We need a tracked survey robot for teams that record churches after an earthquake. Nobody should walk in before there's a point cloud. It carries what they already use: two lidar pucks (103 mm across, 1/4-20 thread underneath), a mapping scanner 80 mm across and 183 mm high, a dome camera, a small computer and a 180 mm camera drone. These mustn't block each other's view. Cables and dust sheets hang low in there and mustn't drag over the scanner. The sensors should come off as one set for transport without losing their calibration to each other.

It has to get through narrow doors and into a van, so keep it within 750 mm long, 650 wide and 800 high, and under 85 kg so that four people can carry it. The base should take 25 kg on top, drive at 1 m/s and run two hours on a charge, on 24 V because that's what their chargers give. It'll meet sills and rubble up to 50 mm. Anything higher we bridge with a ramp of up to 30 degrees, and it must stay put there if the power fails. Crypts flood, so the base must be IP67; what rides on top stays above the water. Whoever walks behind it must be able to stop it at once, without the computer going down and losing the scan.

We'd sell about ten a year, to university and heritage groups with a plain workshop and no specialists. They should be able to repair it themselves with hand tools. It's a middle-priced product: the instruments are dear enough already, but it can't be flimsy. How it's made and who supplies the parts is up to you.

# The design

**What the loads are**

I budget 55 kg for the base and 14 kg for decks, sensors, computer and drone, 69 kg in all. The 25 kg rating makes the heaviest case 80 kg. The 30 degree ramp sizes the drive. At 69 kg it asks 69 x 9.81 x sin 30 = 338 N. The belt's cord runs at a radius of 76.5 mm on the sprocket, so each side needs 338 x 0.0765 / 2 = 12.9 N m. At 80 kg it is 15.0 N m. Turning on the spot is milder: with 350 mm of belt on the floor, tracks 440 mm apart and friction of 0.6, each sprocket needs about 6 N m.

A 250 W brushed motor gives 0.8 N m at 3,000 rpm. Through a 24:1 worm at 78% efficiency that is 15 N m at 125 rpm, which is 1 m/s on this sprocket. The peak is 32 N m, and the reducer is rated for 40. This worm does not lock itself, so each motor gets a spring-applied brake of 1 N m. The ramp asks 12.9 / 24 = 0.54 N m of it, and less with the friction in the gears.

**Two drives inside 650 mm**

The obvious layout puts the motors across the hull, in line with the sprockets. Motor, brake and encoder are 167 mm long, so two take 334. With 40 mm for each reducer and the hull's walls, the hull becomes 420 wide. Track and cover add 146 on each side, and the robot is 712 wide. So the motors lie lengthwise on right-angle worm reducers, and the hull is 294 wide.

Each sprocket sits on a 20 mm shaft of hardened stainless steel in two 6004 bearings, 25 mm apart, in an aluminium housing that goes through the hull wall. At peak drive the belt pulls about 32 / 0.0765 + 280 = 700 N, 42 mm outside the outer bearing. That bearing carries 700 x 67 / 25 = 1.9 kN, against a static rating of about 5 kN.

**Keeping the belt on over rubble**

Fixed road wheels would be simpler, but every stone would jolt the scanner. I use three sprung arms a side, milled from aluminium, each with a pair of turned nylon wheels. The springs are preloaded: 7 mm of squeeze at 46 N/mm, 43 mm from the pivot, holds a wheel 65 mm out down with about 213 N. At 69 kg a wheel pair carries 113 N on average, and the belt's pull adds about 105 at either end. That just uses up the preload there, but the middle wheels have 100 N to spare, so with its weight near the middle the robot should stand still while it scans, and the arms move mainly over obstacles. They lift 19 mm. Polyurethane buffers meet after 4 degrees and end the swing at 16.

When the wheels rise, the belt goes slack and could jump. A screw alone cannot follow that, so the idler's fork has a spring that pushes it out by up to 17 mm. An M10 jack screw behind it sets the tension, 10 mm out and 25 back. The frame is two 4 mm steel plates, 32 mm apart on turned sleeves. It bolts to four blind-tapped bosses on the hull, so none of its screws lets water in.

**A dry hull that still opens**

A bolted aluminium box would be lighter, but every joint would need sealing. I weld the hull from laser-cut steel, 3 mm at the sides and 2 mm elsewhere, and keep two large openings: the lid and the rear panel. The lid has 22 M4 screws about 67 mm apart. They squeeze a 5 mm sponge gasket down to 3 mm on spacers, so nobody can overtighten it. The rivet nuts are closed. The shafts have seals with dust lips, and an O-ring lies outside each housing's bolt circle.

Ten robots a year pay for no moulds. Plates are laser-cut, sheet is bent, and shafts, wheels and arms are turned or milled. Fascia, caps, rear panel, dock and equipment box are printed in nylon powder. Motors, reducers, brakes, belts, bearings and all sensors are bought.

The 24 V, 30 Ah battery sits ahead of the middle and the gearmotors behind it. Each drive has a 30 A fuse and its own contactor pole. The stop button cuts the contactor and the brakes, but not the payload's supply, so the computer stays on. The button is on the rear panel, where the operator walks. One cable carries power and CAN from that panel to the equipment box. In the hull, the harnesses to the rear panel and the motors' power leads are tied to two bars over the boards. No cable crosses a moving joint.

**Letting the sensors see past each other**

On one deck, scanner, equipment box and drone dock need 80 + 280 + 206 = 566 mm in line. That fits, but the docked drone with its camera mount reaches 167 mm above the deck and stands in front of the pucks, whose windows are 20 to 65 mm above it. So I use two decks, 115 mm apart. The pucks stand at diagonally opposite corners of the lower one. The box between them shadows part of each view, and the other puck covers that part. The drone and scanner go on top, and the camera hangs at the front.

The scanner stands at the front edge. On a 5 mm plate its mirror would be 617 mm above the floor, 19 below the top of the docked drone's camera mount. So its mount is milled 30 mm high, on a ring and three feet that leave the plug in reach, and the mirror is at 642. A hoop lifts sheets and cables over it, with 62 mm between dome and crown. A ring of bars would cut the view more often, so the hoop has two legs, 6 mm plates set edge-on to the scanner. Each hides 2 x atan(3 / 75) = 4.6 degrees.

Both decks hang together on two beams. Four M6 screws, reached through holes in both decks, and one plug free the whole set, and a pin in each rail brings it back to its place.

**Building and mending it**

The hull is welded, its bosses are faced and tapped, and it is coated before the nuts are set. Then come lamp, tray, gearmotors, shaft housings and the rear panel, which is wired on the bench. Each track is built complete with its belt and slides onto shaft and bosses as a unit. Battery, lid, lower deck, box, upper deck and side covers follow. A track comes off again with its cover, four frame screws and one hub screw.

**Where it stands against the brief**

- Size: met. It is 667 mm long, 686 with the idlers fully out, 586 wide over the cover screws and 751 high, within 750, 650 and 800.
- Mass: met on the budget of 69 kg, against 85. I allow for 75 until one is weighed. For four people to carry it, it still needs handles, which the model lacks.
- Payload of 25 kg: met on the level, though 131 N on a wheel pair and the belt's pull together exceed the springs' preload, so the end wheels may leave their stops. On the full ramp it isn't shown: the slope alone then takes the motors' whole rating and the belt's drag comes on top, so how long a climb they bear has to be worked out from their heating.
- Speed of 1 m/s: met at the motor's rated speed.
- Ramp of 30 degrees: to be tested. The brake is enough, but of the rated torque only 2 N m a side is left for the belt's own drag at 69 kg, and 1 at 75. Grip and tipping need a test too: the treads must hold at a friction of tan 30 = 0.58. With its weight midway, the centre of mass must stay under 175 / tan 30 = 303 mm. Both are bare limits, with someone walking below. So cross battens come with the robot, 6 mm high like the treads, to be screwed on the ramp every 150 mm: at least two then lie under each track. A tilt sensor on the controller's board slows the drives on slopes and stops them before the robot rears, but still lets it back away. Its angles have to be worked out from the measured centre of mass. Brakes that close on the way down tip it sooner than the slope alone, so the slower speed must be tested with such stops.
- Sills and rubble of 50 mm: to be tested. I estimate 60 mm upward at a crawl. At 120 mm it would rear over, so church steps need the ramp.
- Two hours: to be tested. Of 720 Wh, payload and control take about 230, which leaves 245 W for driving.
- IP67 base: to be tested. The equipment box has a fan and open slots, so dust gets in. It needs a filter over the slots, and a heat test with the filter fitted.
- Stop: missed. The button is 215 mm above the floor, too low to hit at once behind a moving robot. It needs a sealed pull-cord switch in series, its cord in the operator's hand and unclipped before the robot goes in alone, or rubble could snag it and strand the robot. Its place has to be worked out, because the rear panel is full.
- Ramp brake, 24 V and sensors as one set: met. At 80 kg the ramp asks 15.0 / 24 = 0.63 N m of the brake's 1. That the set keeps its calibration in transport is still to be proved, by scanning the same targets before and after a journey.
- Clear views: missed in part. The scanner's mirror, at 642 mm, looks over the docked drone's camera mount at 636. Until the drone flies, it still hides what lies lower behind it. That begins atan(6 / 350) = 1 degree below level, where the strip is 2 x atan(18 / 298) = 7 degrees wide. It widens to 31 at the ducts, and ends 15 degrees down, where the dock hides the rest anyway. The hoop's legs hide 4.6 degrees each, and its crown hides a cone of 2 x atan(26 / 102) = 29 degrees straight overhead and a strip about 9 degrees wide along each arm, which fill in only as the robot drives on. Will the buyer accept the hoop's gaps, and the docked drone's?
- Hanging sheets: the hoop is there, to be tried with real cloth.
- Repair with hand tools: met for belts and wheels. Bearings are pressed in and need a press. Shaft housings, arms and idlers are therefore sold as spares with bearings and their shaft or axle fitted. Reaching the battery means taking off the payload and 22 lid screws; daily charging uses the rear socket.
- Cost: not costed. Bought parts and workshop hours have to be priced for ten a year before I can call it middle-priced.

Three more weak spots stay open. The hoop stands 8 mm ahead of the treads and touches a wall first, so it and the scanner must move back by more than that. The sealed hull has no fan, so its losses must be set against what its skin sheds, and its heat needs a long test. Hitting a kerb at full speed may put 4 to 7 kN on a front axle; the axle should survive, but its bearings can be marked and the hull wall can take a small set. The wall needs a doubler at the bosses, and the controller a slow mode for kerbs, its speed worked out from the bearings' static rating.

**It can still tip, slide or outrun its stop**

The pull cord and the ramp's battens aren't in the model that follows. The cord holds up the release, and so do the tilt sensor's angles.

design.py (build123d, millimetres) builds the pieces and their assembly, and ends with product, the parts list, where each made piece names the folder of its shop programs. Part 1 of 5:

FILE: design.py
"""Tracked survey robot: a skid-steered base on two sprung rubber tracks, with two decks of lidars, a scanner, a camera and a drone.

The lamp looks along -y, and the robot's left is +x.
"""

import math
from functools import cache

from build123d import *


LEFT, RIGHT = SIDES = (1, -1)

# Metric threads
PITCH = {3: 0.5, 4: 0.7, 5: 0.8, 6: 1, 8: 1.25, 10: 1.5, 12: 1.75}
CORE = {3: 2.5, 4: 3.3, 5: 4.2, 6: 5, 8: 6.8, 10: 8.5}
CLEAR = {3: 3.4, 4: 4.5, 5: 5.5, 6: 6.6, 8: 9, 10: 11, 12: 12.3}
CLINCH = {4: (5.4, 7.9), 5: (6.4, 8.7)}  # shank and body of a self-clinching nut
BLIND_THREAD, SET_TIP, SET_TIP_D = 6.2, 1.4, 2.9  # thread of a blind clinch nut behind the sheet; brass tip of a set screw
SINK = 2.24  # head of an ISO 10642 screw over its thread
RIVET_NUT_D, RIVET_HEAD_D, RIVET_HEAD_T, RIVET_THREAD = 6, 9, 1, (-4, -11.5)  # closed M4 rivet nut; its head with the seal under it

EDGE_BREAK = 0.3  # chamfer on the open cut edges of large sheet pieces; it is milled but not drawn

# Hull
HULL_X, HULL_SIDE_T, SKIN_T, SKIN_R = 147, 3, 2, 2
WALL_X = HULL_X - HULL_SIDE_T
HULL_END, HULL_TOP, HULL_BOTTOM = 288, 279, 78
END_IN, TOP_IN, FLOOR_Z = HULL_END - SKIN_T, HULL_TOP - SKIN_T, HULL_BOTTOM + SKIN_T
NOSE_SEAM, TAIL_SEAM = (-END_IN, 177), (END_IN, 145)
DECK_LINE = [NOSE_SEAM, (-END_IN, 254), (-242, TOP_IN), (267, TOP_IN), (END_IN, 258), TAIL_SEAM]  # inner face, y and z
PAN_LINE = [TAIL_SEAM, (234, FLOOR_Z), (-212, FLOOR_Z), (-239, 92), NOSE_SEAM]  # tail and floor
HATCH_Y, HATCH, LID = 5, (244, 446), (282, 486)
LID_SCREW_SPAN, LID_SCREW_GAPS = (268, 472), (4, 7)
GASKET_T, GASKET_FITTED, LIMITER_D = 5, 3, 8  # closed-cell sponge, squeezed down to a spacer on each rivet nut
HATCH_RIB = (4, 430, 10)  # keeps the gasket's seat flat while the seams are welded
SKIN_TABS, SKIN_TAB_W, WELD_PLAY = (-150, 205), 20, 0.2  # deck and pan lie in notches of the sides
BONDED_T, FITTING_SEAL_T, FITTING_LIFT = 1, 1, 0.8  # seals under screw heads, and under the rear panel's fittings
LID_Z = HULL_TOP + GASKET_FITTED
LID_TOP = LID_Z + SKIN_T
EARS, EAR_W = [(50, 292), (150, 292)], 22  # a side cover's inner wall hangs in their keyholes
LID_NOTCH = (2.5, 16)  # lets the lid rise past the covers' studs
STUD_HEAD, STUD_NECK, KEYHOLE_L, KEYHOLE_PLAY = 11, 7, 12, 0.8
RAIL_X, RAIL_W, RAIL_H, RAIL_L = 115, 30, 15, 450
RAIL_TOP = LID_TOP + RAIL_H
RAIL_MOUTH, RAIL_LIP, RAIL_SLOT = 6.2, 3, (12, 6.5)  # groove for slot-6 nuts
RAIL_SCREWS, RAIL_WELL_D = (-210, -70, 70, 210), 9.5  # sunk in the groove's floor, so that nuts slide past

# Nose
LAMP_Z = 213
FASCIA_BASE, FASCIA_FRONT, FASCIA_D, FASCIA_RIM, FASCIA_WALL = (294, 76), (262, 42), 22, 4, 3
FASCIA_TAB = [(-66, -36), (-52, -46), (52, -46), (66, -36)]
FASCIA_SCREWS, FASCIA_SEAT = [(x, z) for x in (-89, 89) for z in (-29, 31)], 6.5
LAMP, LAMP_D, LENS, LENS_T, LENS_CELLS, LED_PITCH = (222, 26), 19, (184, 13), 3, 6, 15
LAMP_SLANT, FLUTES, FLUTE_PITCH, FLUTE = 2, 43, 4, (0.3, 9, 0.3)
LAMP_GASKET_T, LAMP_LIFT = 3, 2
LAMP_SCREWS = [(-105, 0), (105, 0), *[(x, z) for x in (-35, 35) for z in (-17, 17)]]
LAMP_HOLE, LAMP_BOSS_D, LAMP_BOSS_H, LAMP_FOOT_D = 18, 12, 11.5, 7
LAMP_BOARD, LAMP_BOARD_Z, LAMP_BOARD_HOLES = (198, 19), 4, [(-95.5, 0), (95.5, 0)]
BOARD_T, BOARD_HOLE, LAMP_BOARD_HOLE = 1.6, 3.2, 2.7

# Rear panel, x and z from its middle
PANEL_Z, PANEL, PANEL_HATCH = 202, (162, 108), (140, 76)
PANEL_WELL, PANEL_RECESS, PANEL_T, PANEL_FLANGE_T = (132, 68), 16, 3, 4  # its fittings end 12 inside the treads
PANEL_Y = HULL_END + GASKET_FITTED + PANEL_FLANGE_T - PANEL_RECESS
PANEL_SCREWS = [(x, z) for x in (-66, -22, 22, 66) for z in (-47, 47)]
STOP_AT, KEY_AT, CHARGE_AT, OUTLET_AT = (45, 13), (-48, -17), (-4, -15), (-37, 18)  # nothing tall stands within a palm of the stop
DISPLAY_AT, AERIAL_AT, VENT_AT = (3, 18), (26, -25), (52, -22)
SWITCH_THREAD, SOCKET_THREAD, VENT_THREAD, AERIAL_THREAD, DISPLAY = 22, 20, 12, 6.35, (44, 20)
SWITCH_DEPTH, SOCKET_DEPTH, DISPLAY_DEPTH, AERIAL_DEPTH, OUTLET_EXIT, PANEL_PLAY = 34, 12, 16, 10, (30, 26), 0.3

# Track, y and z of each wheel
TRACK_X, BELT_W, BELT_T, CORD = 220, 100, 7, 3.5  # the cord is 1600 long round the wheels
TREAD_H, TREAD_ROOT, TREAD_TIP, TREAD_SWEEP, TREADS = 6, 12, 7, 36, 80
LUG_X, LUG_W, LUG_H, LUG_ROOT, LUG_TIP, LUGS = 18, 10, 12, 16, 9, 40
IDLER, IDLER_R = (-245, 205), 72
SPROCKET, SPROCKET_R = (243, 225), 73
ROAD_R, ROAD_PITCH = 45, 175
ROAD_Z = TREAD_H + BELT_T + ROAD_R
BELT_WHEELS = [(SPROCKET, SPROCKET_R), (IDLER, IDLER_R), ((-ROAD_PITCH, ROAD_Z), ROAD_R), ((ROAD_PITCH, ROAD_Z), ROAD_R)]

# Drive line, x from the robot's middle
RATIO, REDUCER_X, REDUCER_W, REDUCER_R, WORM_DROP, WORM_REACH = 24, 104, 64, 41, 40, 52
MOTOR_D, MOTOR_L, MOTOR_FLANGE_T, MOTOR_BOLTS, MOTOR_SHAFT_D, MOTOR_SHAFT_L = 76, 120, 8, 62, 10, 22
MOTOR_SHELF, MOTOR_SHELF_Y = (50, 70, 4), 168  # the gearmotor lies on it until it is screwed to the wall
MOTOR_SHELF_Z = SPROCKET[1] - WORM_DROP - MOTOR_D / 2 - 2 * WELD_PLAY - MOTOR_SHELF[2]
REDUCER_SCREWS, RELIEF_D, RELIEF_H = [(0, -33), (0, 33)], 9, 3  # they hold it while the bearing housing, which covers them, is off
BRAKE_D, BRAKE_L, BRAKE_BOLT_R, BRAKE_SLEEVE_D, BRAKE_DISC_T, BRAKE_PLATE_T, BRAKE_GAP = 56, 29, 24, 5.5, 5, 3, 0.15
BRAKE_BORE, BRAKE_KEY, BRAKE_HUB_D, BRAKE_HUB_L = 8, 2, 14, 10
ENCODER_D, ENCODER_H, ENCODER_SCREWS, ENCODER_Z = 40, 18, 50, MOTOR_L + BRAKE_L
DRIVE_BEARING = (20, 42, 12, 27)  # 6004: bore, outside, width, inner ring
SHAFT_D, STUB_D, COLLAR_D, SEAT_FIT, SLIP_FIT = 20, 18, 25, 0.01, 0.04
SHAFT_START, STUB_END, COLLAR_START, COLLAR_END = 84, 138, 159, 172
KEY_W, KEY_SUNK, KEY_PROUD, KEY_PLAY = 6, 3.5, 2.8, 0.2  # DIN 6885
STUB_KEY, HUB_KEY = (106, 32), (212.5, 25)  # middle and length
HOUSING_START, HOUSING_END, SPIGOT_D, BARREL_D, HOUSING_FLANGE_D, HOUSING_FLANGE_T = 140, 194, 50, 54, 90, 10
HOUSING_BOLT_R, HOUSING_BOLTS, HOUSING_LIP_D, SPIGOT_PLAY = 34, 4, 20.6, 0.8  # the lip makes a greased gap outside the seal
SEAL_D, SEAL_W, SEAL_X = 35, 7, 192
ORING_BORE, ORING_CORD, ORING_GROOVE_W, ORING_GROOVE_H = 80, 2, 2.8, 1.5  # outside the bolt circle
BORE_CLIP, SHAFT_CLIP = (44.5, 1.75), (19, 1.2)  # groove and thickness, DIN 472 and DIN 471
CLIP_PLAY = 0.1
HUB_X, HUB_L, HUB_D, HUB_FLANGE_D, HUB_FLANGE_T, HUB_BOLT_R, HUB_BOLTS = 196, 34, 36, 72, 8, 27, 6
HUB_PLAY = 0.2  # the greased hub lies between circlip and washer; the screw clamps the washer on the shaft's end
SHAFT_END = HUB_X + HUB_L + HUB_PLAY
SPROCKET_W, SPROCKET_WEB, SPROCKET_DISH, POCKETS, POCKET_W, POCKET_R, RIM_W = 44, 16, 100, 12, 18, 67, 24
CLAMP_RING_T, END_WASHER_D, END_WASHER_T = 2, 32, 6

# Track frame
FRAME_GAP, FRAME_T, FRAME_R = 32, 4, 10
FRAME_HALF = FRAME_GAP / 2 + FRAME_T
FRAME_OUTLINE = [(-280, 186), (-198, 122), (-142, 106), (-128, 79), (-47, 79), (-33, 106), (78, 106), (92, 79), (128, 79), (142, 106),
                 (180, 132), (180, 172), (160, 205), (150, 276), (-160, 263), (-280, 224)]
FRAME_WINDOWS = [((-23, 205), (58, 52)), ((76, 200), (60, 72)), ((26, 143), (48, 44))]  # the first takes the spanner to the jack screw
BOSSES, NOSE_TIE = [(-87.5, 125), (75, 125), (25, 220), (128, 220)], (-180, 134)
SLEEVE_D, SLEEVE_BORE, SLEEVE_PLAY, SLEEVE_SPIGOT_D, SLEEVE_SPIGOT_L, COAT_PLAY = 16, 9, 0.06, 12, 3.5, 0.4
FRAME_WASHER = (8.4, 21, 4)  # DIN 7349: thick enough to bridge the hole for a spigot
BOSS_D, BOSS_SPIGOT, BOSS_THREAD = 24, 12, 21
BOSS_L = TRACK_X - FRAME_HALF - HULL_X
TAB_W, TAB_T, TAB_PLAY = 20, 6, 0.6  # room for the plate's tolerance and the coat
GUIDE_L, GUIDE_H, GUIDE_REBATE, GUIDE_RAMP, GUIDE_BOLT_DROP, GUIDE_BOLT_SPAN = 100, 38, 15, 30, 28, 60
GUIDE_STATIONS, GUIDE_GAP = (160, 330), 0.5  # along the belt's top run, from the idler

# Suspension; in an arm, x runs from its pivot toward its wheel
ARM_REACH, ARM_DROP, ARM_SWING, ARM_W = 65, 35, 16, 29.6  # so flat that a push on the belt's front ramp lifts the leading arm
PIVOT_Z = ROAD_Z + ARM_DROP
STATIONS = [(-ROAD_PITCH, -1), (0, 1), (ROAD_PITCH, 1)]  # a road wheel's y, and the way that its arm points
PIVOTS = [(y - way * ARM_REACH, PIVOT_Z) for y, way in STATIONS]
FRAME_TIES = [*PIVOTS, NOSE_TIE]  # their screws hold a frame together off the hull
SPRING_U, PAD_V = 43, -14
SPRING_D, SPRING_WIRE, SPRING_COILS, SPRING_FITTED, SPRING_FREE = 30, 4.5, 5.5, 63, 70  # 46 N/mm: 14 N m on the arm, 40 at full swing
SEAT_V = PAD_V + SPRING_FITTED
REBOUND_AT, REBOUND_D, REBOUND_L = (17, 32), 14, 33
REBOUND_WASHER, REBOUND_SPIGOT_L = (6.4, 18, 1.6), 4  # bore, outside and thickness of the flange; the spigot lies in a frame plate
REBOUNDS = [(y + way * (REBOUND_AT[0] - ARM_REACH), PIVOT_Z + REBOUND_AT[1]) for y, way in STATIONS]
HORN_U = REBOUND_AT[0] - REBOUND_D / 2
ARM_OUTLINE = [(HORN_U, 41, 4), (-1, 41, 4), (-19, -8, 17), (52, -55, 24), (85, -55, 19.5), (85, PAD_V, 19.5), (24, PAD_V, 6.5), (HORN_U, 18, 20)]
BUSH = (16, 18, 12, 24, 1)  # bore, outside, length, flange, its thickness
BUFFER_D, BUFFER_H, BUFFER_THREAD = 18, 30, 10  # 180 N/mm a pair: they help the spring, and stop the arm short of the frame's sleeves
WHEEL_BEARING = (12, 28, 8, 17.1)  # 6001: bore, outside, width, inner ring
AXLE_D, AXLE_COLLAR_D, BEARING_GAP, SHOULDER_D, ARM_FIT, IDLER_FIT = 12, 16, 12, 24, 0.02, 0.16  # the acetal idler stays tight at 60 C
ARM_CLIP = (29.4, 1.2)  # DIN 472: a circlip backs each bearing in an arm
BEARING_FACE = BEARING_GAP / 2 + WHEEL_BEARING[2]
WHEEL_IN, WHEEL_W, WHEEL_DISH, WHEEL_DISH_H = 24, 22, 30, 4
WHEEL_FLOOR = WHEEL_IN + WHEEL_W - WHEEL_DISH_H
AXLE_HALF, AXLE_THREAD = WHEEL_FLOOR - 0.6, 16  # a washer clamps the wheel at any tolerance of bearing, wheel and axle

# Idler and tensioner
IDLER_HUB_D, IDLER_HOLES, IDLER_HOLE_D, IDLER_HOLE_R = 44, 6, 25, 45
IDLER_AXLE_HALF, IDLER_THREAD, SPACER_D, SPACER_BORE, SLIDE_PLAY = 47, 19, 17, 12.1, 0.2
SLIDE_X, SLIDE_T, SLIDE_H = FRAME_HALF + 0.7, 8, 56  # clear of thick, coated frame plates
TIGHTEN, SLACKEN = 10, 25  # the jack takes up 16 of the belt's length, and gives 38 to lift its lugs over a wheel
TAKE_UP = 17  # a spring pushes the idler out when the road wheels rise; against the belt's pull it stands on the crossbar
IDLER_SPRING_D, IDLER_SPRING_WIRE, IDLER_SPRING_COILS, IDLER_SPRING_FITTED, IDLER_SPRING_FREE = 24, 2.8, 9, 56, 94  # 280 to 150 N
SPRING_CUP_D, SPRING_CUP_H = 25, 3
YOKE_Y, YOKE_H, YOKE_SCREWS, YOKE_THREAD = -160, 30, 18, 14
CROSSBAR_L, CROSSBAR_T, CROSSBAR_H = 58, 16, 40
IDLER_SPRING_Y = YOKE_Y + CROSSBAR_T / 2 - SPRING_CUP_H
CROSSBAR_Y = IDLER_SPRING_Y + IDLER_SPRING_FITTED + CROSSBAR_T / 2 - SPRING_CUP_H
ABUTMENT_Y, ABUTMENT_H, ABUTMENT_TAB, JACK_L = -40, 76, 68, 80

# Side covers, from the middle of a fender's top
FENDER_X, FENDER_Z, FENDER_SLOPE, COVER_T, COVER_R = 218.5, 320, 5, 2, 2
FENDER_HALF, FENDER_FLAT, FENDER_DROP, FENDER_WALL = FENDER_X - HULL_X, 47.5, 20, 54
COVER_X = FENDER_X + FENDER_HALF
FENDER_ENDS, FENDER_FLARE = [(-196, -1), (172, 1)], 25  # each end along the slope, and its outward way
CAP_SCREW = (16, 3)  # down the bevel, and past the end
BROW_H, SCRAPER_AT, SCRAPER = 3.5, 8, (104, 6, 22)  # the rear cap's blade passes only 4 over the treads
COVER_EDGE = [(-246, 276), (-258, 255), (-178, 119), (192, 119), (262, 238), (262, 260), (200, 303)]  # y and z in the robot
COVER_SLOTS, COVER_SLOT_W = [((-37, 211), (-13, 180)), ((-85, 211), (-52, 169)), ((-131, 211), (-90, 158))], 8
COVER_SCREWS, STANDOFF_D, STANDOFF_THREAD = [(-124, 151), (156, 178)], 14, 12
STANDOFF_L = COVER_X - COVER_T - TRACK_X - FRAME_HALF
EDGING_WALL, EDGING_DEPTH, COVER_CORNER = 2, 8, 14

# Inside the hull
BEARER_X, BEARER, TRAY_SCREWS_Y = 50, (16, 410, 10), (-195, 59)
TRAY_SCREWS = [(side * BEARER_X, y) for side in SIDES for y in TRAY_SCREWS_Y]
TRAY_EDGE, TRAY_T = [(118, -216), (118, 22), (80, 22), (65, 48), (65, 225)], 6  # its narrow tail lifts out between the motors
TRAY_Z = FLOOR_Z + BEARER[2]
TRAY_TOP = TRAY_Z + TRAY_T
BATTERY_Y, BATTERY, PAD_T, PAD_FITTED = -110, (220, 160, 135), 4, 3
CRADLE_T, CRADLE_H, CRADLE_L, STRAP_W = 2, 30, 210, 60
BATTERY_Z = TRAY_TOP + CRADLE_T + PAD_FITTED
STRAP_SCREWS = [(x, y) for x in (-18, 18) for y in (-96, 96)]
BATTERY_SOCKET = (50, 100)  # x and height on its rear face
FUSES_AT, FUSES, RELAY_AT, RELAY = (0, 20), (128, 40, 30), (30, 0), (15, 22, 24)
# Place, poles, their pitch, and mouth; each fuse stands across from its terminal
FUSE_TERMINALS = {"control": ((-55, 11), 3, 5, (3, 3)), "payload": ((-41, 11), 1, 0, (7.4, 13.4)), "charge": ((-26, 11), 1, 0, (15.9, 8.6)),
                  "right": ((-9, -11), 2, 9, (5, 5)), "left": ((9, -11), 2, 9, (5, 5)), "main": ((50, 11), 2, 12, (7, 7))}
CONTACTOR_AT, CONTACTOR, CONTACTOR_POLES, COIL_Z, COIL_PITCH = (0, 59), (44, 34, 44), (27, 18), 34, 6
RECEIVER_AT, RECEIVER = (93, 7), (28, 22, 14)
CONTROLLER_AT, CONTROLLER = (0, 110), (110, 64)
DRIVER_AT, DRIVER, BRIDGE_Y = (0, 184), (110, 80), 8
DRIVER_SIGNALS = ["GND", "PWM_RA", "PWM_RB", "IS_R", "ENABLE", "BUS", "HEAT", "IS_L", "PWM_LB", "PWM_LA", "GND", "STOP"]
BOARD_INSET, BOARD_LIFT, GAP_PAD = 4.5, 6, (92, 18, 7)
TIE_BARS_Y, TIE_BAR_W, TIE_BAR_T, PILLAR_X, PILLAR_H, TIE_MOUNT_H = (178, 108), 11, 2, 60, 70, 4.5
TIES, TIE_PITCH = ["outlet", "charge", "right", "right supply", "left supply", "left", "panel", "aerial"], 13  # the bundles across the tie bar
EAR_OUT, EAR_T = 5, 2.5  # fixing ears of the bought units

# Payload frame, from its middle
PAYLOAD_Y, LOWER_Z, LOWER_T, POST_H, UPPER_T = -30, 346, 5, 115, 3
LOWER_TOP = LOWER_Z + LOWER_T
UPPER_Z = LOWER_TOP + POST_H
UPPER_TOP = UPPER_Z + UPPER_T
WING, WING_R, SPINE_W, TONGUE_Y = (215, 200), 62, 320, -292
LOWER_WINDOW = (180, 220)
UPPER, UPPER_R = (540, 584), 32
BEAM_L, BEAM_W, BEAM_H, BRACKET, BRACKET_WALL, BRACKET_HOLE = 270, 15, LOWER_Z - RAIL_TOP, 28, 4, 18
BEAM_SCREWS, BEAM_THREAD, ACCESS_D = (-100, 0, 100), 13, 12
BEAM_PIN_D, BEAM_PIN_L, BEAM_PIN_OUT = 8, 20, 6  # one in each rail, so that the payload goes back as it was calibrated
POST_X, POST_Y, POST_T, POST_WINDOW = 150, 95, 8, (54, 90)
POST_OUTLINE = [(-80, 0, 1), (85, 0, 1), (85, 12, 1), (49, 12, 24), (49, 104, 24), (160, 99, 40), (197, 103, 1), (197, POST_H, 1),
                (-78, POST_H, 1), (-78, 108, 1), (-49, 108, 22), (-49, 12, 22), (-80, 12, 1)]
POST_FOOT_SCREWS, POST_HEAD_SCREWS, POST_THREAD = (-40, 40), (-40, 40, 160), 13
LIDAR_D, LIDAR_THREAD, LIDAR_DOWELS, DOWEL_D, LIDAR_PAD_T = 103, 6.35, 88.9, 4, 5  # 1/4-20 and two dowels
LIDAR_THREAD_DEPTH, LIDAR_DOWEL_DEPTH = 7.1, 5.6  # VLP-16 base
LIDAR_SCREWS, DOWEL_LENGTHS = (11.1, 15.9), (10, 14)  # lengths, front and rear
FRONT_LIDAR, REAR_LIDAR = (20, 45, 16), (19, 38, 15)  # heights of base, window and cap
LIDAR_RIBS, LIDAR_PORT_X, LIDAR_PORT_Z, PORT_L = 48, 68, 11, 6
CAMERA_Y, CAMERA_D, CAMERA_BASE_H, CAMERA_H, CAMERA_SCREWS = -232, 112, 17, 47, 80
BUBBLE_Y, BUBBLE_R = -19, 25
PLUG_L, PLUG_NUT_L = 48, 13
COUPLER_L, COUPLER_TILT, COUPLER_TURN = (43, 26), 20, -43  # of the scanner's lead: lengths before and after its bend
CABLE_D, LEAD_D = 6, 8
CAMERA_TIE = (0, -136)
DECK_GROMMETS, GROMMET_D = [(-36, -160), (24, -160)], 24

# Equipment box, from the middle of its underside
BOX_W, BOX_H, BOX_LID_H, BOX_R, BOX_WALL = 280, 92, 19, 10, 3
BOX_SCREWS, BOX_LID_SCREWS, BOSS_H = (90, 254), 260, 11
FLOOR_GROMMETS = [(-70, -88), (-35, -88), (0, -88)]
LIDAR_GLAND, LEAD_GLAND, GLAND_THREAD, GLAND_H = (-95, 30), (0, 66), 16, 23  # x and height on the rear wall
BUTTON_AT, BUTTON_THREAD, BUTTON_DEPTH = (108, 76), 16, 26  # y and height on the right wall
ROUTER_AT, ROUTER, PORT_Z = (-50, 10), (140, 70, 40), 26
COMPUTER_AT, COMPUTER = (78, -70), (90, 100, 50)
IMU_AT, IMU = (105, 62), (32, 36, 18)
POWER_BOARD_AT, POWER_BOARD = (2, 94), (146, 52)
FAN_AT, FAN_W, FAN_T, FAN_BORE, FAN_HUB_D, FAN_SCREWS = (85, 58), 60, 15, 57, 29, 50  # blows out of the rear wall
INLET_AT, INLETS, INLET_H, SLOT_W, SLOT_PITCH = (-70, 52), 12, 50, 4, 7  # y and height on the left wall, beside the computer
LID_LIP_H = 2.5  # less than the room over the lid, which slides out to the rear
BOX_LID_HOLE, LID_LIP_PLAY = 5, 0.5  # box and lid shrink apart by up to 1 over their diagonal

# Scanner and hoop, from the scanner's axis
SCANNER_Y, SCANNER_D, SCANNER_BODY_H, RING_H, SCANNER_H, MOUNT_T = -249, 80, 99, 4, 183, 30  # the mirror looks over the docked drone
MOUNT_PLATE_T, MOUNT_RING, MOUNT_FOOT_W, CROWN_T = 5, (20, 32), 13, 5
SCANNER_Z = UPPER_TOP + MOUNT_T
MIRROR_Z = SCANNER_H - SCANNER_D / 2
SCANNER_SCREW_R, SCANNER_TAIL, PLUG_HOLE = 26, 67, 20
MOUNT_SCREW = (0, 86)
HOOP_ANGLE, HOOP_T, HOOP_H, HOOP_SCREWS, HOOP_THREAD = 55, 6, 245, (51, 59, 67), 9
HOOP_OUTLINE = [(44, 0, 1), (72, 0, 1), (72, 3, 2), (99, 37, 24), (99, HOOP_H - 37, 24), (72, HOOP_H - 3, 2), (72, HOOP_H, 1),
                (44, HOOP_H, 1), (44, HOOP_H - 6, 3), (75, HOOP_H - 42, 10), (75, 42, 10), (44, 6, 3)]

# Drone and its dock
DOCK_Y, DOCK, DOCK_BEVEL, DOCK_WALL, DOCK_SCREWS = 123, (164, 206, 45), (32, 9), 3, (90, 160)
DRONE_Y, DUCT_AT, DUCT_R, DUCT_Z, DUCT_H, DRONE_H, DRONE_W = 117, 45, 43, 19, 14, 86, 54
DRONE_Z, DRONE_MOUNT_Y = UPPER_TOP + DOCK[2], -42
FOOT_CUP_D, FOOT_CUP_H = 7, 3
BUCKLE_Z, BUCKLE_W, BUCKLE_T, BUCKLE_ENDS, BUCKLE_SLOTS, BUCKLE_SLOT = 62, 26, 7.5, (-27, 15), (-22.5, 4.5, 10.5), (3.2, 21)
BAND_Y, BAND_W, BAND_T, BAND_CLAMPED, KEEPER_Z, KEEPER_SCREWS, KEEPER_T, KEEPER_SEAT = 128, 20, 1.5, 1.2, 27, 48, 2, 0.8

UP = (Align.CENTER, Align.CENTER, Align.MIN)
DOWN = (Align.CENTER, Align.CENTER, Align.MAX)
X, Y, Z = Vector(1, 0, 0), Vector(0, 1, 0), Vector(0, 0, 1)


# ---------------------------------------------------------------- Sketches and features that many pieces share


def at(origin, z_dir=Z, x_dir=None):
    """A place whose z points along z_dir."""
    return Location(Plane(origin, x_dir or (Y if abs(z_dir.X) > 0.5 else X), z_dir))


def corners(width, length):
    return [(a * width / 2, b * length / 2) for a in SIDES for b in SIDES]


def polar(radius, degrees):
    return radius * math.cos(math.radians(degrees)), radius * math.sin(math.radians(degrees))


def outline(points, plane=Plane.XY):
    """A closed sketch through corners (x, y) or (x, y, radius)."""
    with BuildSketch(plane) as sketch:
        with BuildLine():
            Polyline(*[p[:2] for p in points], close=True)
        make_face()
        for x, y, radius in (p for p in points if len(p) == 3):
            fillet(sketch.vertices().sort_by_distance((x, y, 0))[0], radius)
    return sketch.sketch


def section(points):
    """The half section (radius, z) of a round piece."""
    return outline(points, Plane.XZ)


def strip(line, near, far, radius, plane):
    """A bent strip between two distances to the left of a line whose bends have this radius."""
    points = [Vector(*p) for p in line]
    ways = [(b - a).normalized() for a, b in zip(points, points[1:])]
    faces = []
    for distance in (near, far):
        face = []
        for point, before, after in zip(points, [ways[0], *ways], [*ways, ways[-1]]):
            corner = point + Z.cross(before + after) * (distance / (1 + before.dot(after)))
            turn = before.cross(after).Z
            face.append((corner.X, corner.Y, radius - distance * math.copysign(1, turn)) if abs(turn) > 1e-6 else (corner.X, corner.Y))
        faces.append(face)
    return outline(faces[0] + faces[1][::-1], plane)


def tap(thread, depth):
    """A blind tapped hole under each current place, drilled three pitches deeper."""
    Cylinder(thread / 2, depth, align=DOWN, mode=Mode.SUBTRACT)
    Cylinder(CORE[thread] / 2, depth + 3 * PITCH[thread], align=DOWN, mode=Mode.SUBTRACT)


def both_ends(half):
    """The half section of a round piece that is alike on both sides of z = 0."""
    return [(r, -z) for r, z in reversed(half)] + half


def lid_screws():
    (width, length), (across, along) = LID_SCREW_SPAN, LID_SCREW_GAPS
    return [(width * (i / across - 0.5), length * (j / along - 0.5))
            for i in range(across + 1) for j in range(along + 1) if i in (0, across) or j in (0, along)]


def board_holes(size, middle=(0, 0)):
    return [(middle[0] + x, middle[1] + y) for x, y in corners(size[0] - 2 * BOARD_INSET, size[1] - 2 * BOARD_INSET)]


def ear_holes(size, middle=(0, 0)):
    return [(middle[0] + side * (size[0] / 2 + EAR_OUT), middle[1]) for side in SIDES]


def hoop_holes():
    return [polar(radius, side * HOOP_ANGLE - 90) for side in SIDES for radius in HOOP_SCREWS]


def scanner_holes():
    return [polar(SCANNER_SCREW_R, angle) for angle in (30, 150, 270)]


def post_holes(stations):
    return [(side * POST_X, way * (POST_Y + u)) for side in SIDES for way in SIDES for u in stations]


def fuse_poles(branch):
    (x, y), count, pitch, _ = FUSE_TERMINALS[branch]
    return [(x + pitch * (k - (count - 1) / 2), y) for k in range(count)]


BRAKE_BOLTS = [polar(BRAKE_BOLT_R, angle) for angle in (90, 210, 330)]
TRAY_UNIT_HOLES = ear_holes(FUSES, FUSES_AT) + ear_holes(CONTACTOR, CONTACTOR_AT) + ear_holes(RECEIVER, RECEIVER_AT)
TRAY_BOARD_HOLES = board_holes(CONTROLLER, CONTROLLER_AT) + board_holes(DRIVER, DRIVER_AT)
PILLARS = [(side * PILLAR_X, y) for y in TIE_BARS_Y for side in SIDES]
BOX_UNIT_HOLES = ear_holes(ROUTER, ROUTER_AT) + ear_holes(COMPUTER, COMPUTER_AT) + ear_holes(IMU, IMU_AT)
BOX_BOARD_HOLES = board_holes(POWER_BOARD, POWER_BOARD_AT)
DECK_SCREWS = [(side * RAIL_X, y) for side in SIDES for y in BEAM_SCREWS]
PAYLOAD_SCREWS = corners(2 * RAIL_X, BEAM_L + 2 * BRACKET_HOLE)
LIDARS = [(WING[0], -WING[1]), (-WING[0], WING[1])]
DOWELS = [(x, y + way * LIDAR_DOWELS / 2) for x, y in LIDARS for way in SIDES]


# ---------------------------------------------------------------- Standard parts


def shank(thread, length):
    tip = min(0.6, 0.12 * thread)
    return [(thread / 2, tip - length), (thread / 2 - tip, -length), (0, -length)]


def hexagon(flats, z=0, bore=0):
    with BuildSketch(Plane.XY.offset(z)) as sketch:
        RegularPolygon(flats / 2, 6, major_radius=False)
        if bore:
            Circle(bore / 2, mode=Mode.SUBTRACT)
    return sketch.sketch


@cache
def make_cap_screw(thread, length):
    """ISO 4762."""
    head, key = {3: (5.5, 2.5), 4: (7, 3), 5: (8.5, 4), 6: (10, 5), 8: (13, 6)}[thread]
    with BuildPart() as screw:
        revolve(section([(0, thread), (0.45 * head, thread), (head / 2, 0.9 * thread), (head / 2, 0), (thread / 2, 0), *shank(thread, length)]))
        extrude(hexagon(key, thread), -0.55 * thread, mode=Mode.SUBTRACT)
    return screw.part


@cache
def make_button_screw(thread, length):
    """ISO 7380, and its like with a 1/4-20 thread."""
    head, key = {3: (5.7, 2), 4: (7.6, 2.5), 5: (9.5, 3), 6: (10.5, 4), LIDAR_THREAD: (11.1, 4)}[thread]
    height = 0.55 * thread
    with BuildPart() as screw:
        with BuildSketch(Plane.XZ):
            with BuildLine():
                Polyline((head / 2, 0.15 * height), (head / 2, 0), (thread / 2, 0), *shank(thread, length), (0, height), (0.24 * head, height))
                RadiusArc((0.24 * head, height), (head / 2, 0.15 * height), 0.6 * head)
            make_face()
        revolve()
        extrude(hexagon(key, height), -0.6 * height, mode=Mode.SUBTRACT)
    return screw.part


@cache
def make_countersunk_screw(thread, length):
    """ISO 10642."""
    with BuildPart() as screw:
        revolve(section([(0, 0), (SINK * thread / 2, 0), (thread / 2, (1 - SINK) * thread / 2), *shank(thread, length)]))
        extrude(hexagon({4: 2.5, 5: 3, 6: 4}[thread]), -0.44 * thread, mode=Mode.SUBTRACT)
    return screw.part


@cache
def make_tapping_screw(thread, length):
    head, height = 1.9 * thread, 0.83 * thread
    with BuildPart() as screw:
        revolve(section([(0, height), (0.33 * head, height), (head / 2, 0.58 * height), (head / 2, 0), (thread / 2, 0),
                         (thread / 2, 0.8 * thread - length), (0.1 * thread, -length), (0, -length)]))
        with BuildSketch(Plane.XY.offset(height)):
            Rectangle(head / 2, thread / 5)
            Rectangle(thread / 5, head / 2)
        extrude(amount=-height / 2, mode=Mode.SUBTRACT)
    return screw.part


@cache
def make_jack_screw():
    """ISO 4017 M10."""
    with BuildPart() as bolt:
        revolve(section([(0, 0), (5, 0), *shank(10, JACK_L)]))
        extrude(hexagon(16), 6.4)
    return bolt.part


@cache
def make_lock_nut(thread):
    """ISO 7040."""
    flats, height, total = {4: (7, 3.2, 5), 6: (10, 5.2, 7), 8: (13, 6.8, 9.2), 10: (16, 8.4, 11.4), 12: (18, 10.8, 14.4)}[thread]
    edge = flats / 16
    with BuildPart() as nut:
        revolve(section([(thread / 2, 0), (0.49 * flats, 0), (0.6 * flats, edge), (0.6 * flats, height - edge), (0.47 * flats, height),
                         (0.4 * flats, total), (thread / 2, total)]))
        extrude(hexagon(flats), total, mode=Mode.INTERSECT)
    return nut.part


@cache
def make_panel_nut(thread, flats, height):
    with BuildPart() as nut:
        extrude(hexagon(flats, bore=thread), height)
    return nut.part


@cache
def make_ring(bore, outside, height):
    """A washer, or any plain ring."""
    with BuildPart() as ring:
        Cylinder(outside / 2, height, align=UP)
        Hole(bore / 2)
    return ring.part


@cache
def make_clinch_nut(thread):
    neck, body = CLINCH[thread]
    with BuildPart() as nut:
        Cylinder(body / 2, 2, align=UP)
        Cylinder(neck / 2, 0.9, align=DOWN)
        Hole(thread / 2)
    return nut.part


@cache
def make_blind_nut():
    """A self-clinching M4 nut with a closed end, so that no water follows the thread."""
    neck, body = CLINCH[4]
    with BuildPart() as nut:
        revolve(section([(2, -0.9), (neck / 2, -0.9), (neck / 2, 0), (body / 2, 0), (body / 2, 2.7), (2.6, 2.7), (2.6, 9.8), (0, 9.8),
                         (0, BLIND_THREAD), (2, BLIND_THREAD)]))
    return nut.part


@cache
def make_rivet_nut():
    """As it is set, from outside, in the welded and coated hull; the fold behind the sheet is left out"""
    body, head, (start, end) = RIVET_NUT_D / 2, RIVET_HEAD_D / 2, RIVET_THREAD
    with BuildPart() as nut:
        revolve(section([(2.35, RIVET_HEAD_T), (head, RIVET_HEAD_T), (head, 0), (body, 0), (body, end - 1, 0.5), (0, end - 1),
                         (0, end), (2, end), (2, start), (2.35, start)]))
    return nut.part


@cache
def make_bonded_ring(thread):
    """The steel ring of a bonded seal."""
    return make_ring(thread + 2, thread + 4, BONDED_T)


@cache
def make_bonded_lip(thread):
    bore, web, proud = (thread + 0.7) / 2, (thread + 2) / 2, 0.15
    with BuildPart() as lip:
        revolve(section([(bore, -proud), (bore + 0.35, -proud), (web, 0), (web, BONDED_T),
                         (bore + 0.35, BONDED_T + proud), (bore, BONDED_T + proud)]))
    return lip.part


@cache
def make_shoulder_screw():
    """DIN 923 M5 x 4, from its shoulder."""
    with BuildPart() as screw:
        revolve(section([(0, 6.7), (STUD_HEAD / 2, 6.7, 0.5), (STUD_HEAD / 2, 4), (STUD_NECK / 2, 4), (STUD_NECK / 2, 0), (2.5, 0), *shank(5, 7)]))
        with Locations((0, 0, 6.7)):
            Box(1.2, STUD_HEAD, 1.3, align=DOWN, mode=Mode.SUBTRACT)
    return screw.part


@cache
def make_set_screw():
    """M6 x 16, from the end of its brass tip."""
    with BuildPart() as screw:
        revolve(section([(0, SET_TIP), (2.4, SET_TIP), (3, SET_TIP + 0.6), (3, 15.4), (2.4, 16), (0, 16)]))
        extrude(hexagon(3, 16), -3.5, mode=Mode.SUBTRACT)
        Cylinder(SET_TIP_D / 2, 2 * SET_TIP, align=UP, mode=Mode.SUBTRACT)
    return screw.part


@cache
def make_set_screw_tip():
    with BuildPart() as tip:
        Cylinder(SET_TIP_D / 2, 2 * SET_TIP, align=UP)
        chamfer(tip.edges().sort_by(Axis.Z)[0], 0.08 * SET_TIP_D)
    return tip.part


@cache
def make_corner_bracket():
    """Die-cast, with a gusset at each side; its foot runs along +y."""
    with BuildPart() as bracket:
        extrude(outline([(0, 0), (BRACKET, 0), (BRACKET, BRACKET_WALL), (BRACKET_WALL, BRACKET), (0, BRACKET)], Plane.YZ), BRACKET / 2, both=True)
        with Locations((0, BRACKET_WALL + BRACKET / 2, BRACKET_WALL)):
            Box(BRACKET - 6, BRACKET, BRACKET, align=UP, mode=Mode.SUBTRACT)
        with Locations(at((0, BRACKET_HOLE, 0)), at((0, 0, BRACKET_HOLE), Y)):
            Hole(CLEAR[6] / 2, BRACKET_WALL)
    return bracket.part


@cache
def make_insert():
    with BuildPart() as insert:
        Cylinder(2.5, 8, align=DOWN)
        Hole(2)
    return insert.part


@cache
def make_slot_nut():
    with BuildPart() as nut:
        half = [(2.95, 0.9), (2.95, 0), (5.3, 0), (5.3, -3.2), (3.5, -5)]
        extrude(section(half + [(-x, z) for x, z in reversed(half)]), 8.5, both=True)
        Hole(3)
    return nut.part


@cache
def make_pillar(height):
    with BuildPart() as standoff:
        extrude(hexagon(5.5), height)
        Cylinder(1.5, 6, align=DOWN)
        with Locations((0, 0, height)):
            Hole(1.5, 4.5)
    return standoff.part


@cache
def make_dowel(diameter, length):
    with BuildPart() as dowel:
        Cylinder(diameter / 2, length, align=UP)
        chamfer(dowel.edges().filter_by(GeomType.CIRCLE), diameter / 10)
    return dowel.part


@cache
def make_inner_ring(size):
    bore, _, width, land = size
    with BuildPart() as ring:
        revolve(section([(bore / 2, 0, 0.5), (land / 2, 0), (land / 2, width), (bore / 2, width, 0.5)]))
    return ring.part


@cache
def make_outer_ring(size):
    """With its balls and sunk seals."""
    _, outside, width, land = size
    gap, seal = land / 2 + 0.05, 0.43 * outside
    with BuildPart() as ring:
        revolve(section([(gap, 0.3), (seal, 0.3), (seal, 0), (outside / 2, 0, 0.5), (outside / 2, width, 0.5), (seal, width),
                         (seal, width - 0.3), (gap, width - 0.3)]))
    return ring.part


@cache
def make_bush():
    bore, outside, length, flange, thick = BUSH
    with BuildPart() as bush:
        Cylinder(flange / 2, thick, align=UP)
        Cylinder(outside / 2, length - thick, align=DOWN)
        chamfer(bush.edges().sort_by(Axis.Z)[0], 0.4)
        Hole(bore / 2)
    return bush.part


@cache
def make_key(length):
    with BuildPart() as key:
        with BuildSketch():
            SlotOverall(length, KEY_W)
        extrude(amount=KEY_W)
        chamfer(key.edges().group_by(Axis.Z)[0] + key.edges().group_by(Axis.Z)[-1], 0.3)
    return key.part


@cache
def make_bore_circlip(groove, thick):
    with BuildPart() as clip:
        with BuildSketch():
            Circle(groove / 2)
            with Locations((0, -0.02 * groove)):
                Circle(0.425 * groove, mode=Mode.SUBTRACT)
            with Locations(*[polar(0.425 * groove, side * 18 - 90) for side in SIDES]):
                Circle(groove / 16)
                Circle(groove / 32, mode=Mode.SUBTRACT)
            Rectangle(groove / 6, groove, align=(Align.CENTER, Align.MAX), mode=Mode.SUBTRACT)
        extrude(amount=thick)
    return clip.part


@cache
def make_shaft_circlip():
    groove, thick = SHAFT_CLIP
    with BuildPart() as clip:
        with BuildSketch():
            with Locations((0, 0.5)):
                Circle(groove / 2 + 2.1)
            with Locations((-3.8, -11), (3.8, -11)):
                Circle(2.2)
                Circle(1, mode=Mode.SUBTRACT)
            Circle(groove / 2, mode=Mode.SUBTRACT)
            Rectangle(3.6, groove, align=(Align.CENTER, Align.MAX), mode=Mode.SUBTRACT)
        extrude(amount=thick)
    return clip.part


@cache
def make_shaft_seal():
    """Its closed back and dust lip look outward, with grease between the lips."""
    lip, rim = SHAFT_D / 2, SEAL_D / 2
    with BuildPart() as seal:
        revolve(section([(lip + 1.5, 0), (rim - 0.5, 0), (rim, 0.7), (rim, SEAL_W), (rim - 2, SEAL_W), (rim - 2, 2), (lip + 2.4, 2),
                         (lip + 2.4, 6.6), (lip + 1.6, 6.6), (lip, 5), (lip + 1.4, 2), (lip + 1.4, 1.3), (lip, 0.7), (lip, 0.3)]))
    return seal.part


@cache
def make_o_ring():
    with BuildPart() as ring:
        Torus((ORING_BORE + ORING_CORD) / 2, ORING_CORD / 2)
    return ring.part


@cache
def make_buffer():
    with BuildPart() as buffer:
        Cone(BUFFER_D / 2, BUFFER_D / 2 - 2, BUFFER_H, align=UP)
        Cylinder(3, 8, align=DOWN)
    return buffer.part


@cache
def make_rebound_bush():
    """Rubber on a steel sleeve, which takes the screw's pull."""
    with BuildPart() as bush:
        Cylinder(REBOUND_D / 2, REBOUND_L - 1)
        chamfer(bush.edges().filter_by(GeomType.CIRCLE), 0.5)
        Cylinder(4.5, REBOUND_L)
        Hole(3.1)
    return bush.part


@cache
def make_grommet(hole, panel):
    with BuildPart() as grommet:
        bore, flange = hole / 2 - 2, hole / 2 + 2
        revolve(section([(bore, 2, 1), (flange, 2, 1), (flange, 0), (hole / 2, 0), (hole / 2, -panel), (flange, -panel),
                         (flange, -panel - 2, 1), (bore, -panel - 2, 1)]))
    return grommet.part


@cache
def make_gland(cable):
    with BuildPart() as gland:
        Cylinder(8.5, GLAND_H, align=UP)
        fillet(gland.edges().sort_by(Axis.Z)[-1], 3)
        extrude(hexagon(19), 5)
        extrude(hexagon(19, 9), 9)
        Cylinder(GLAND_THREAD / 2, 8, align=DOWN)
        Hole(cable / 2)
    return gland.part


# ---------------------------------------------------------------- Hull


@cache
def make_hull_side():
    with BuildPart() as side:
        with BuildSketch():
            add(outline([(*p, SKIN_R) for p in DECK_LINE + PAN_LINE[1:-1]]))
            offset(amount=SKIN_T)
            with Locations(*[(y - KEYHOLE_L / 2, z) for y, z in EARS]):
                with Locations((0, -EAR_W / 2)):
                    RectangleRounded(EAR_W + KEYHOLE_L, 2 * EAR_W, 10)
                SlotCenterToCenter(KEYHOLE_L + 2, STUD_NECK + KEYHOLE_PLAY, mode=Mode.SUBTRACT)
                with Locations((-KEYHOLE_L / 2, 0)):
                    Circle((STUD_HEAD + KEYHOLE_PLAY) / 2, mode=Mode.SUBTRACT)
            with Locations(*[(y, z) for y in SKIN_TABS for z in (HULL_TOP, HULL_BOTTOM)]):
                Rectangle(SKIN_TAB_W + WELD_PLAY, 2 * SKIN_T, mode=Mode.SUBTRACT)
            with Locations((MOTOR_SHELF_Y, MOTOR_SHELF_Z + MOTOR_SHELF[2] / 2)):
                Rectangle(SKIN_TAB_W + WELD_PLAY, MOTOR_SHELF[2] + 2 * WELD_PLAY, mode=Mode.SUBTRACT)
        extrude(amount=HULL_SIDE_T, dir=Z)
        with Locations(*BOSSES):
            Hole((BOSS_SPIGOT + WELD_PLAY) / 2)
        with Locations(SPROCKET):
            Hole((SPIGOT_D + SPIGOT_PLAY) / 2)
            with Locations(*REDUCER_SCREWS):
                Hole(CLEAR[4] / 2)
            with PolarLocations(HOUSING_BOLT_R, HOUSING_BOLTS, 45):
                Hole(CLEAR[6] / 2)
    return side.part


def skin_tabs(z):
    with BuildSketch(Plane.XY.offset(z)) as tabs:
        with Locations(*[(side * (WALL_X + HULL_SIDE_T / 2), y) for side in SIDES for y in SKIN_TABS]):
            Rectangle(HULL_SIDE_T, SKIN_TAB_W)
    return tabs.sketch


def make_hull_deck():
    """Nose, top and tail, bent from one sheet."""
    with BuildPart() as deck:
        extrude(strip(DECK_LINE, 0, SKIN_T, SKIN_R, Plane.YZ), WALL_X, both=True)
        extrude(skin_tabs(TOP_IN), SKIN_T)
        with BuildSketch(Plane((0, HATCH_Y, TOP_IN))):
            RectangleRounded(*HATCH, 8)
            with Locations(*lid_screws()):
                Circle(RIVET_NUT_D / 2)
        extrude(amount=SKIN_T, mode=Mode.SUBTRACT)
        with BuildSketch(Plane((0, -END_IN, LAMP_Z), X, -Y)):
            Circle(LAMP_HOLE / 2)
            with Locations(*FASCIA_SCREWS):
                Circle(RIVET_NUT_D / 2)
            with Locations(*LAMP_SCREWS):
                Circle(2)
        extrude(amount=SKIN_T, mode=Mode.SUBTRACT)
        with BuildSketch(Plane((0, HULL_END, PANEL_Z), X, -Y)):
            RectangleRounded(*PANEL_HATCH, 5)
            with Locations(*PANEL_SCREWS):
                Circle(RIVET_NUT_D / 2)
        extrude(amount=SKIN_T, mode=Mode.SUBTRACT)
    return deck.part


def make_hull_pan():
    with BuildPart() as pan:
        extrude(strip(PAN_LINE, 0, SKIN_T, SKIN_R, Plane.YZ), WALL_X, both=True)
        extrude(skin_tabs(HULL_BOTTOM), SKIN_T)
    return pan.part


@cache
def make_hull_boss():
    """Carries the track frame. It is faced and tapped on the welded hull; its thread is blind, so the hull stays tight."""
    with BuildPart() as boss:
        Cylinder(BOSS_D / 2, BOSS_L, align=UP)
        Cylinder(BOSS_SPIGOT / 2, HULL_SIDE_T, align=DOWN)
        chamfer(boss.edges().sort_by(Axis.Z)[0], 0.5)
        with Locations((0, 0, BOSS_L)):
            tap(8, BOSS_THREAD)
    return boss.part


@cache
def make_bearer():
    with BuildPart() as bearer:
        Box(*BEARER, align=UP)
        with Locations(*[(0, y) for y in TRAY_SCREWS_Y]):
            Hole(2.5)
    return bearer.part


@cache
def make_hatch_rib():
    with BuildPart() as rib:
        Box(*HATCH_RIB, align=DOWN)
    return rib.part


@cache
def make_motor_shelf():
    """Its tab goes through the hull's side, along +x, and is welded over."""
    with BuildPart() as shelf:
        with BuildSketch() as plan:
            Rectangle(*MOTOR_SHELF[:2], align=(Align.MAX, Align.CENTER))
            fillet(plan.vertices().group_by(Axis.X)[0], 4)
            Rectangle(2 * HULL_SIDE_T, SKIN_TAB_W)
        extrude(amount=MOTOR_SHELF[2])
    return shelf.part


def make_lid_gasket():
    with BuildPart() as gasket:
        with BuildSketch():
            RectangleRounded(*LID, 7)
            RectangleRounded(*HATCH, 8, mode=Mode.SUBTRACT)
            with Locations(*lid_screws()):
                Circle(RIVET_HEAD_D / 2, mode=Mode.SUBTRACT)
        extrude(amount=GASKET_T)
    return gasket.part


def make_lid():
    with BuildPart() as lid:
        with BuildSketch():
            RectangleRounded(*LID, 7)
            with Locations(*lid_screws()):
                Circle(CLEAR[4] / 2, mode=Mode.SUBTRACT)
            with Locations(*[(side * RAIL_X, y) for side in SIDES for y in RAIL_SCREWS]):
                Circle(CLINCH[4][0] / 2, mode=Mode.SUBTRACT)
            with Locations(*[(side * LID[0] / 2, y - HATCH_Y) for side in SIDES for y, _ in EARS]):
                RectangleRounded(2 * LID_NOTCH[0], LID_NOTCH[1], 2, mode=Mode.SUBTRACT)
        extrude(amount=SKIN_T)
    return lid.part


@cache
def make_rail():
    with BuildPart() as rail:
        Box(RAIL_L, RAIL_W, RAIL_H, align=DOWN)
        Box(RAIL_L, RAIL_MOUTH, RAIL_LIP, align=DOWN, mode=Mode.SUBTRACT)
        with Locations((0, 0, -RAIL_LIP)):
            Box(RAIL_L, *RAIL_SLOT, align=DOWN, mode=Mode.SUBTRACT)
        with Locations(*[(x, 0) for x in RAIL_SCREWS]):
            Hole(RAIL_WELL_D / 2, RAIL_LIP + 1)
            with Locations((0, 0, -RAIL_LIP - RAIL_SLOT[1])):
                CounterSinkHole(CLEAR[4] / 2, SINK * 2, counter_sink_angle=90)
        with Locations((PAYLOAD_Y - HATCH_Y, 0)):
            Hole((BEAM_PIN_D + SLIDE_PLAY) / 2, RAIL_LIP + 1)
    return rail.part


def fascia_sections(wall):
    """The facets of the fascia, or with a wall those of the room behind them."""
    sketches = []
    for (width, height), z in ((FASCIA_BASE, 0), (FASCIA_BASE, FASCIA_RIM - wall / 2), (FASCIA_FRONT, FASCIA_D - wall)):
        inset = 2 * wall if z < FASCIA_D / 2 else wall
        with BuildSketch(Plane.XY.offset(z)) as sketch:
            Rectangle(width - inset, height - inset)
        sketches.append(sketch.sketch)
    return sketches


def lamp_outline(play=0):
    half, high = LAMP[0] / 2 + play, LAMP[1] / 2 + play
    return outline([(a * (half - b * LAMP_SLANT), b * high, 2 + play) for a, b in ((1, -1), (1, 1), (-1, 1), (-1, -1))])

def make_fascia():
    with BuildPart() as fascia:
        loft(fascia_sections(0), ruled=True)
        extrude(outline(FASCIA_TAB), FASCIA_RIM + 2, dir=Z)
        loft(fascia_sections(FASCIA_WALL), ruled=True, mode=Mode.SUBTRACT)
        extrude(lamp_outline(0.5), FASCIA_D, dir=Z, mode=Mode.SUBTRACT)
        with Locations(*FASCIA_SCREWS):
            Cylinder(6.5, FASCIA_D, align=UP)
            with Locations((0, 0, FASCIA_SEAT)):
                Cylinder(4.5, FASCIA_D, align=UP, mode=Mode.SUBTRACT)
            Hole(CLEAR[4] / 2)
            Hole(RIVET_HEAD_D / 2 + 0.4, RIVET_HEAD_T)
        # the screw bosses end flush with the upper and the lower facet
        for way in SIDES:
            foot, crest = way * FASCIA_BASE[1] / 2, way * FASCIA_FRONT[1] / 2
            extrude(outline([(foot, FASCIA_RIM), (foot, FASCIA_D), (crest, FASCIA_D)], Plane.YZ), LAMP[0] / 2, both=True, mode=Mode.SUBTRACT)
        extrude(outline(FASCIA_TAB), FASCIA_RIM + 2, dir=Z)
    return fascia.part


def make_lamp_gasket():
    with BuildPart() as gasket:
        with BuildSketch():
            add(lamp_outline())
            RectangleRounded(LENS[0], LAMP_HOLE, 3, mode=Mode.SUBTRACT)  # lets the board's heat through to the hull
            with Locations(*LAMP_SCREWS):
                Circle(LAMP_BOSS_D / 2 - 0.1)
                Circle(LAMP_FOOT_D / 2, mode=Mode.SUBTRACT)
        extrude(amount=LAMP_GASKET_T, dir=Z)
    return gasket.part


def make_lamp_housing():
    with BuildPart() as housing:
        extrude(lamp_outline(), LAMP_D, dir=Z)
        with Locations(*LAMP_SCREWS[2:]):
            Cylinder(LAMP_BOSS_D / 2, LAMP_BOSS_H, align=UP)
        Box(LAMP_BOARD[0] + 1, LAMP_BOARD[1] + 1, LAMP_BOARD_Z + BOARD_T, align=UP, mode=Mode.SUBTRACT)
        Box(LENS[0], LAMP_BOARD[1] + 1, LAMP_D - LENS_T - 3, align=UP, mode=Mode.SUBTRACT)
        Box(LENS[0] - 4, LENS[1] - 4, LAMP_D, align=UP, mode=Mode.SUBTRACT)
        with BuildSketch(Plane.XY.offset(LAMP_BOARD_Z + BOARD_T)), GridLocations(2 * LED_PITCH, 0, LENS_CELLS - 1, 1):
            Rectangle(2, LAMP_BOARD[1] + 2)  # walls of the reflector cells, which also back the board
        extrude(amount=LAMP_D - LENS_T - LAMP_BOARD_Z - BOARD_T)
        with BuildSketch(Plane.XY.offset(LAMP_D)):
            RectangleRounded(LENS[0] + 0.6, LENS[1] + 0.6, 3.3)
        extrude(amount=-LENS_T, mode=Mode.SUBTRACT)
        with Locations(*LAMP_SCREWS):  # each foot stands on the hull, through the gasket
            Cylinder(LAMP_FOOT_D / 2, LAMP_LIFT, align=DOWN)
            Hole(1.4, LAMP_BOSS_H - 1.5)
        with Locations(*LAMP_BOARD_HOLES):
            Hole(0.85, 12)
    return housing.part


def make_lamp_lens():
    with BuildPart() as lens:
        with BuildSketch():
            RectangleRounded(*LENS, 3)
        extrude(amount=LENS_T)
        with Locations((0, 0, LENS_T)), GridLocations(FLUTE_PITCH, 0, FLUTES, 1):
            Box(*FLUTE, align=DOWN, mode=Mode.SUBTRACT)
    return lens.part


def make_board(size, holes, hole_d=BOARD_HOLE):
    with BuildPart() as board:
        Box(*size, BOARD_T, align=UP)
        with Locations(*holes):
            Hole(hole_d / 2)
    return board.part


def make_lamp_board():
    return make_board(LAMP_BOARD, LAMP_BOARD_HOLES, LAMP_BOARD_HOLE)


def make_controller_board():
    return make_board(CONTROLLER, board_holes(CONTROLLER))


def make_driver_board():
    return make_board(DRIVER, board_holes(DRIVER))


def make_power_board():
    return make_board(POWER_BOARD, board_holes(POWER_BOARD))


def make_panel_gasket():
    with BuildPart() as gasket:
        with BuildSketch():
            RectangleRounded(*PANEL, 8)
            RectangleRounded(*PANEL_HATCH, 5, mode=Mode.SUBTRACT)
            with Locations(*PANEL_SCREWS):
                Circle(RIVET_HEAD_D / 2, mode=Mode.SUBTRACT)
        extrude(amount=GASKET_T)
    return gasket.part


def make_rear_panel():
    """A well with a flange round its mouth; z runs into the hull from the well's floor."""
    fittings = [(STOP_AT, SWITCH_THREAD), (KEY_AT, SWITCH_THREAD), (CHARGE_AT, SOCKET_THREAD), (OUTLET_AT, SOCKET_THREAD),
                (AERIAL_AT, AERIAL_THREAD), (VENT_AT, VENT_THREAD)]
    mouth = Plane.XY.offset(-PANEL_RECESS)
    with BuildPart() as panel:
        with BuildSketch(mouth):
            RectangleRounded(*PANEL, 8)
            with Locations(*PANEL_SCREWS):
                Circle(CLEAR[4] / 2, mode=Mode.SUBTRACT)
        extrude(amount=PANEL_FLANGE_T)
        with BuildSketch(mouth):
            RectangleRounded(PANEL_WELL[0] + 2 * PANEL_T, PANEL_WELL[1] + 2 * PANEL_T, 4 + PANEL_T)
        extrude(amount=PANEL_RECESS + PANEL_T)
        with BuildSketch(mouth):
            RectangleRounded(*PANEL_WELL, 4)
        extrude(amount=PANEL_RECESS, mode=Mode.SUBTRACT)
        with BuildSketch():
            for place, thread in fittings:
                with Locations(place):
                    Circle((thread + PANEL_PLAY) / 2)
            with Locations(DISPLAY_AT):
                RectangleRounded(DISPLAY[0] + PANEL_PLAY, DISPLAY[1] + PANEL_PLAY, 1)
        extrude(amount=PANEL_T, mode=Mode.SUBTRACT)
    return panel.part
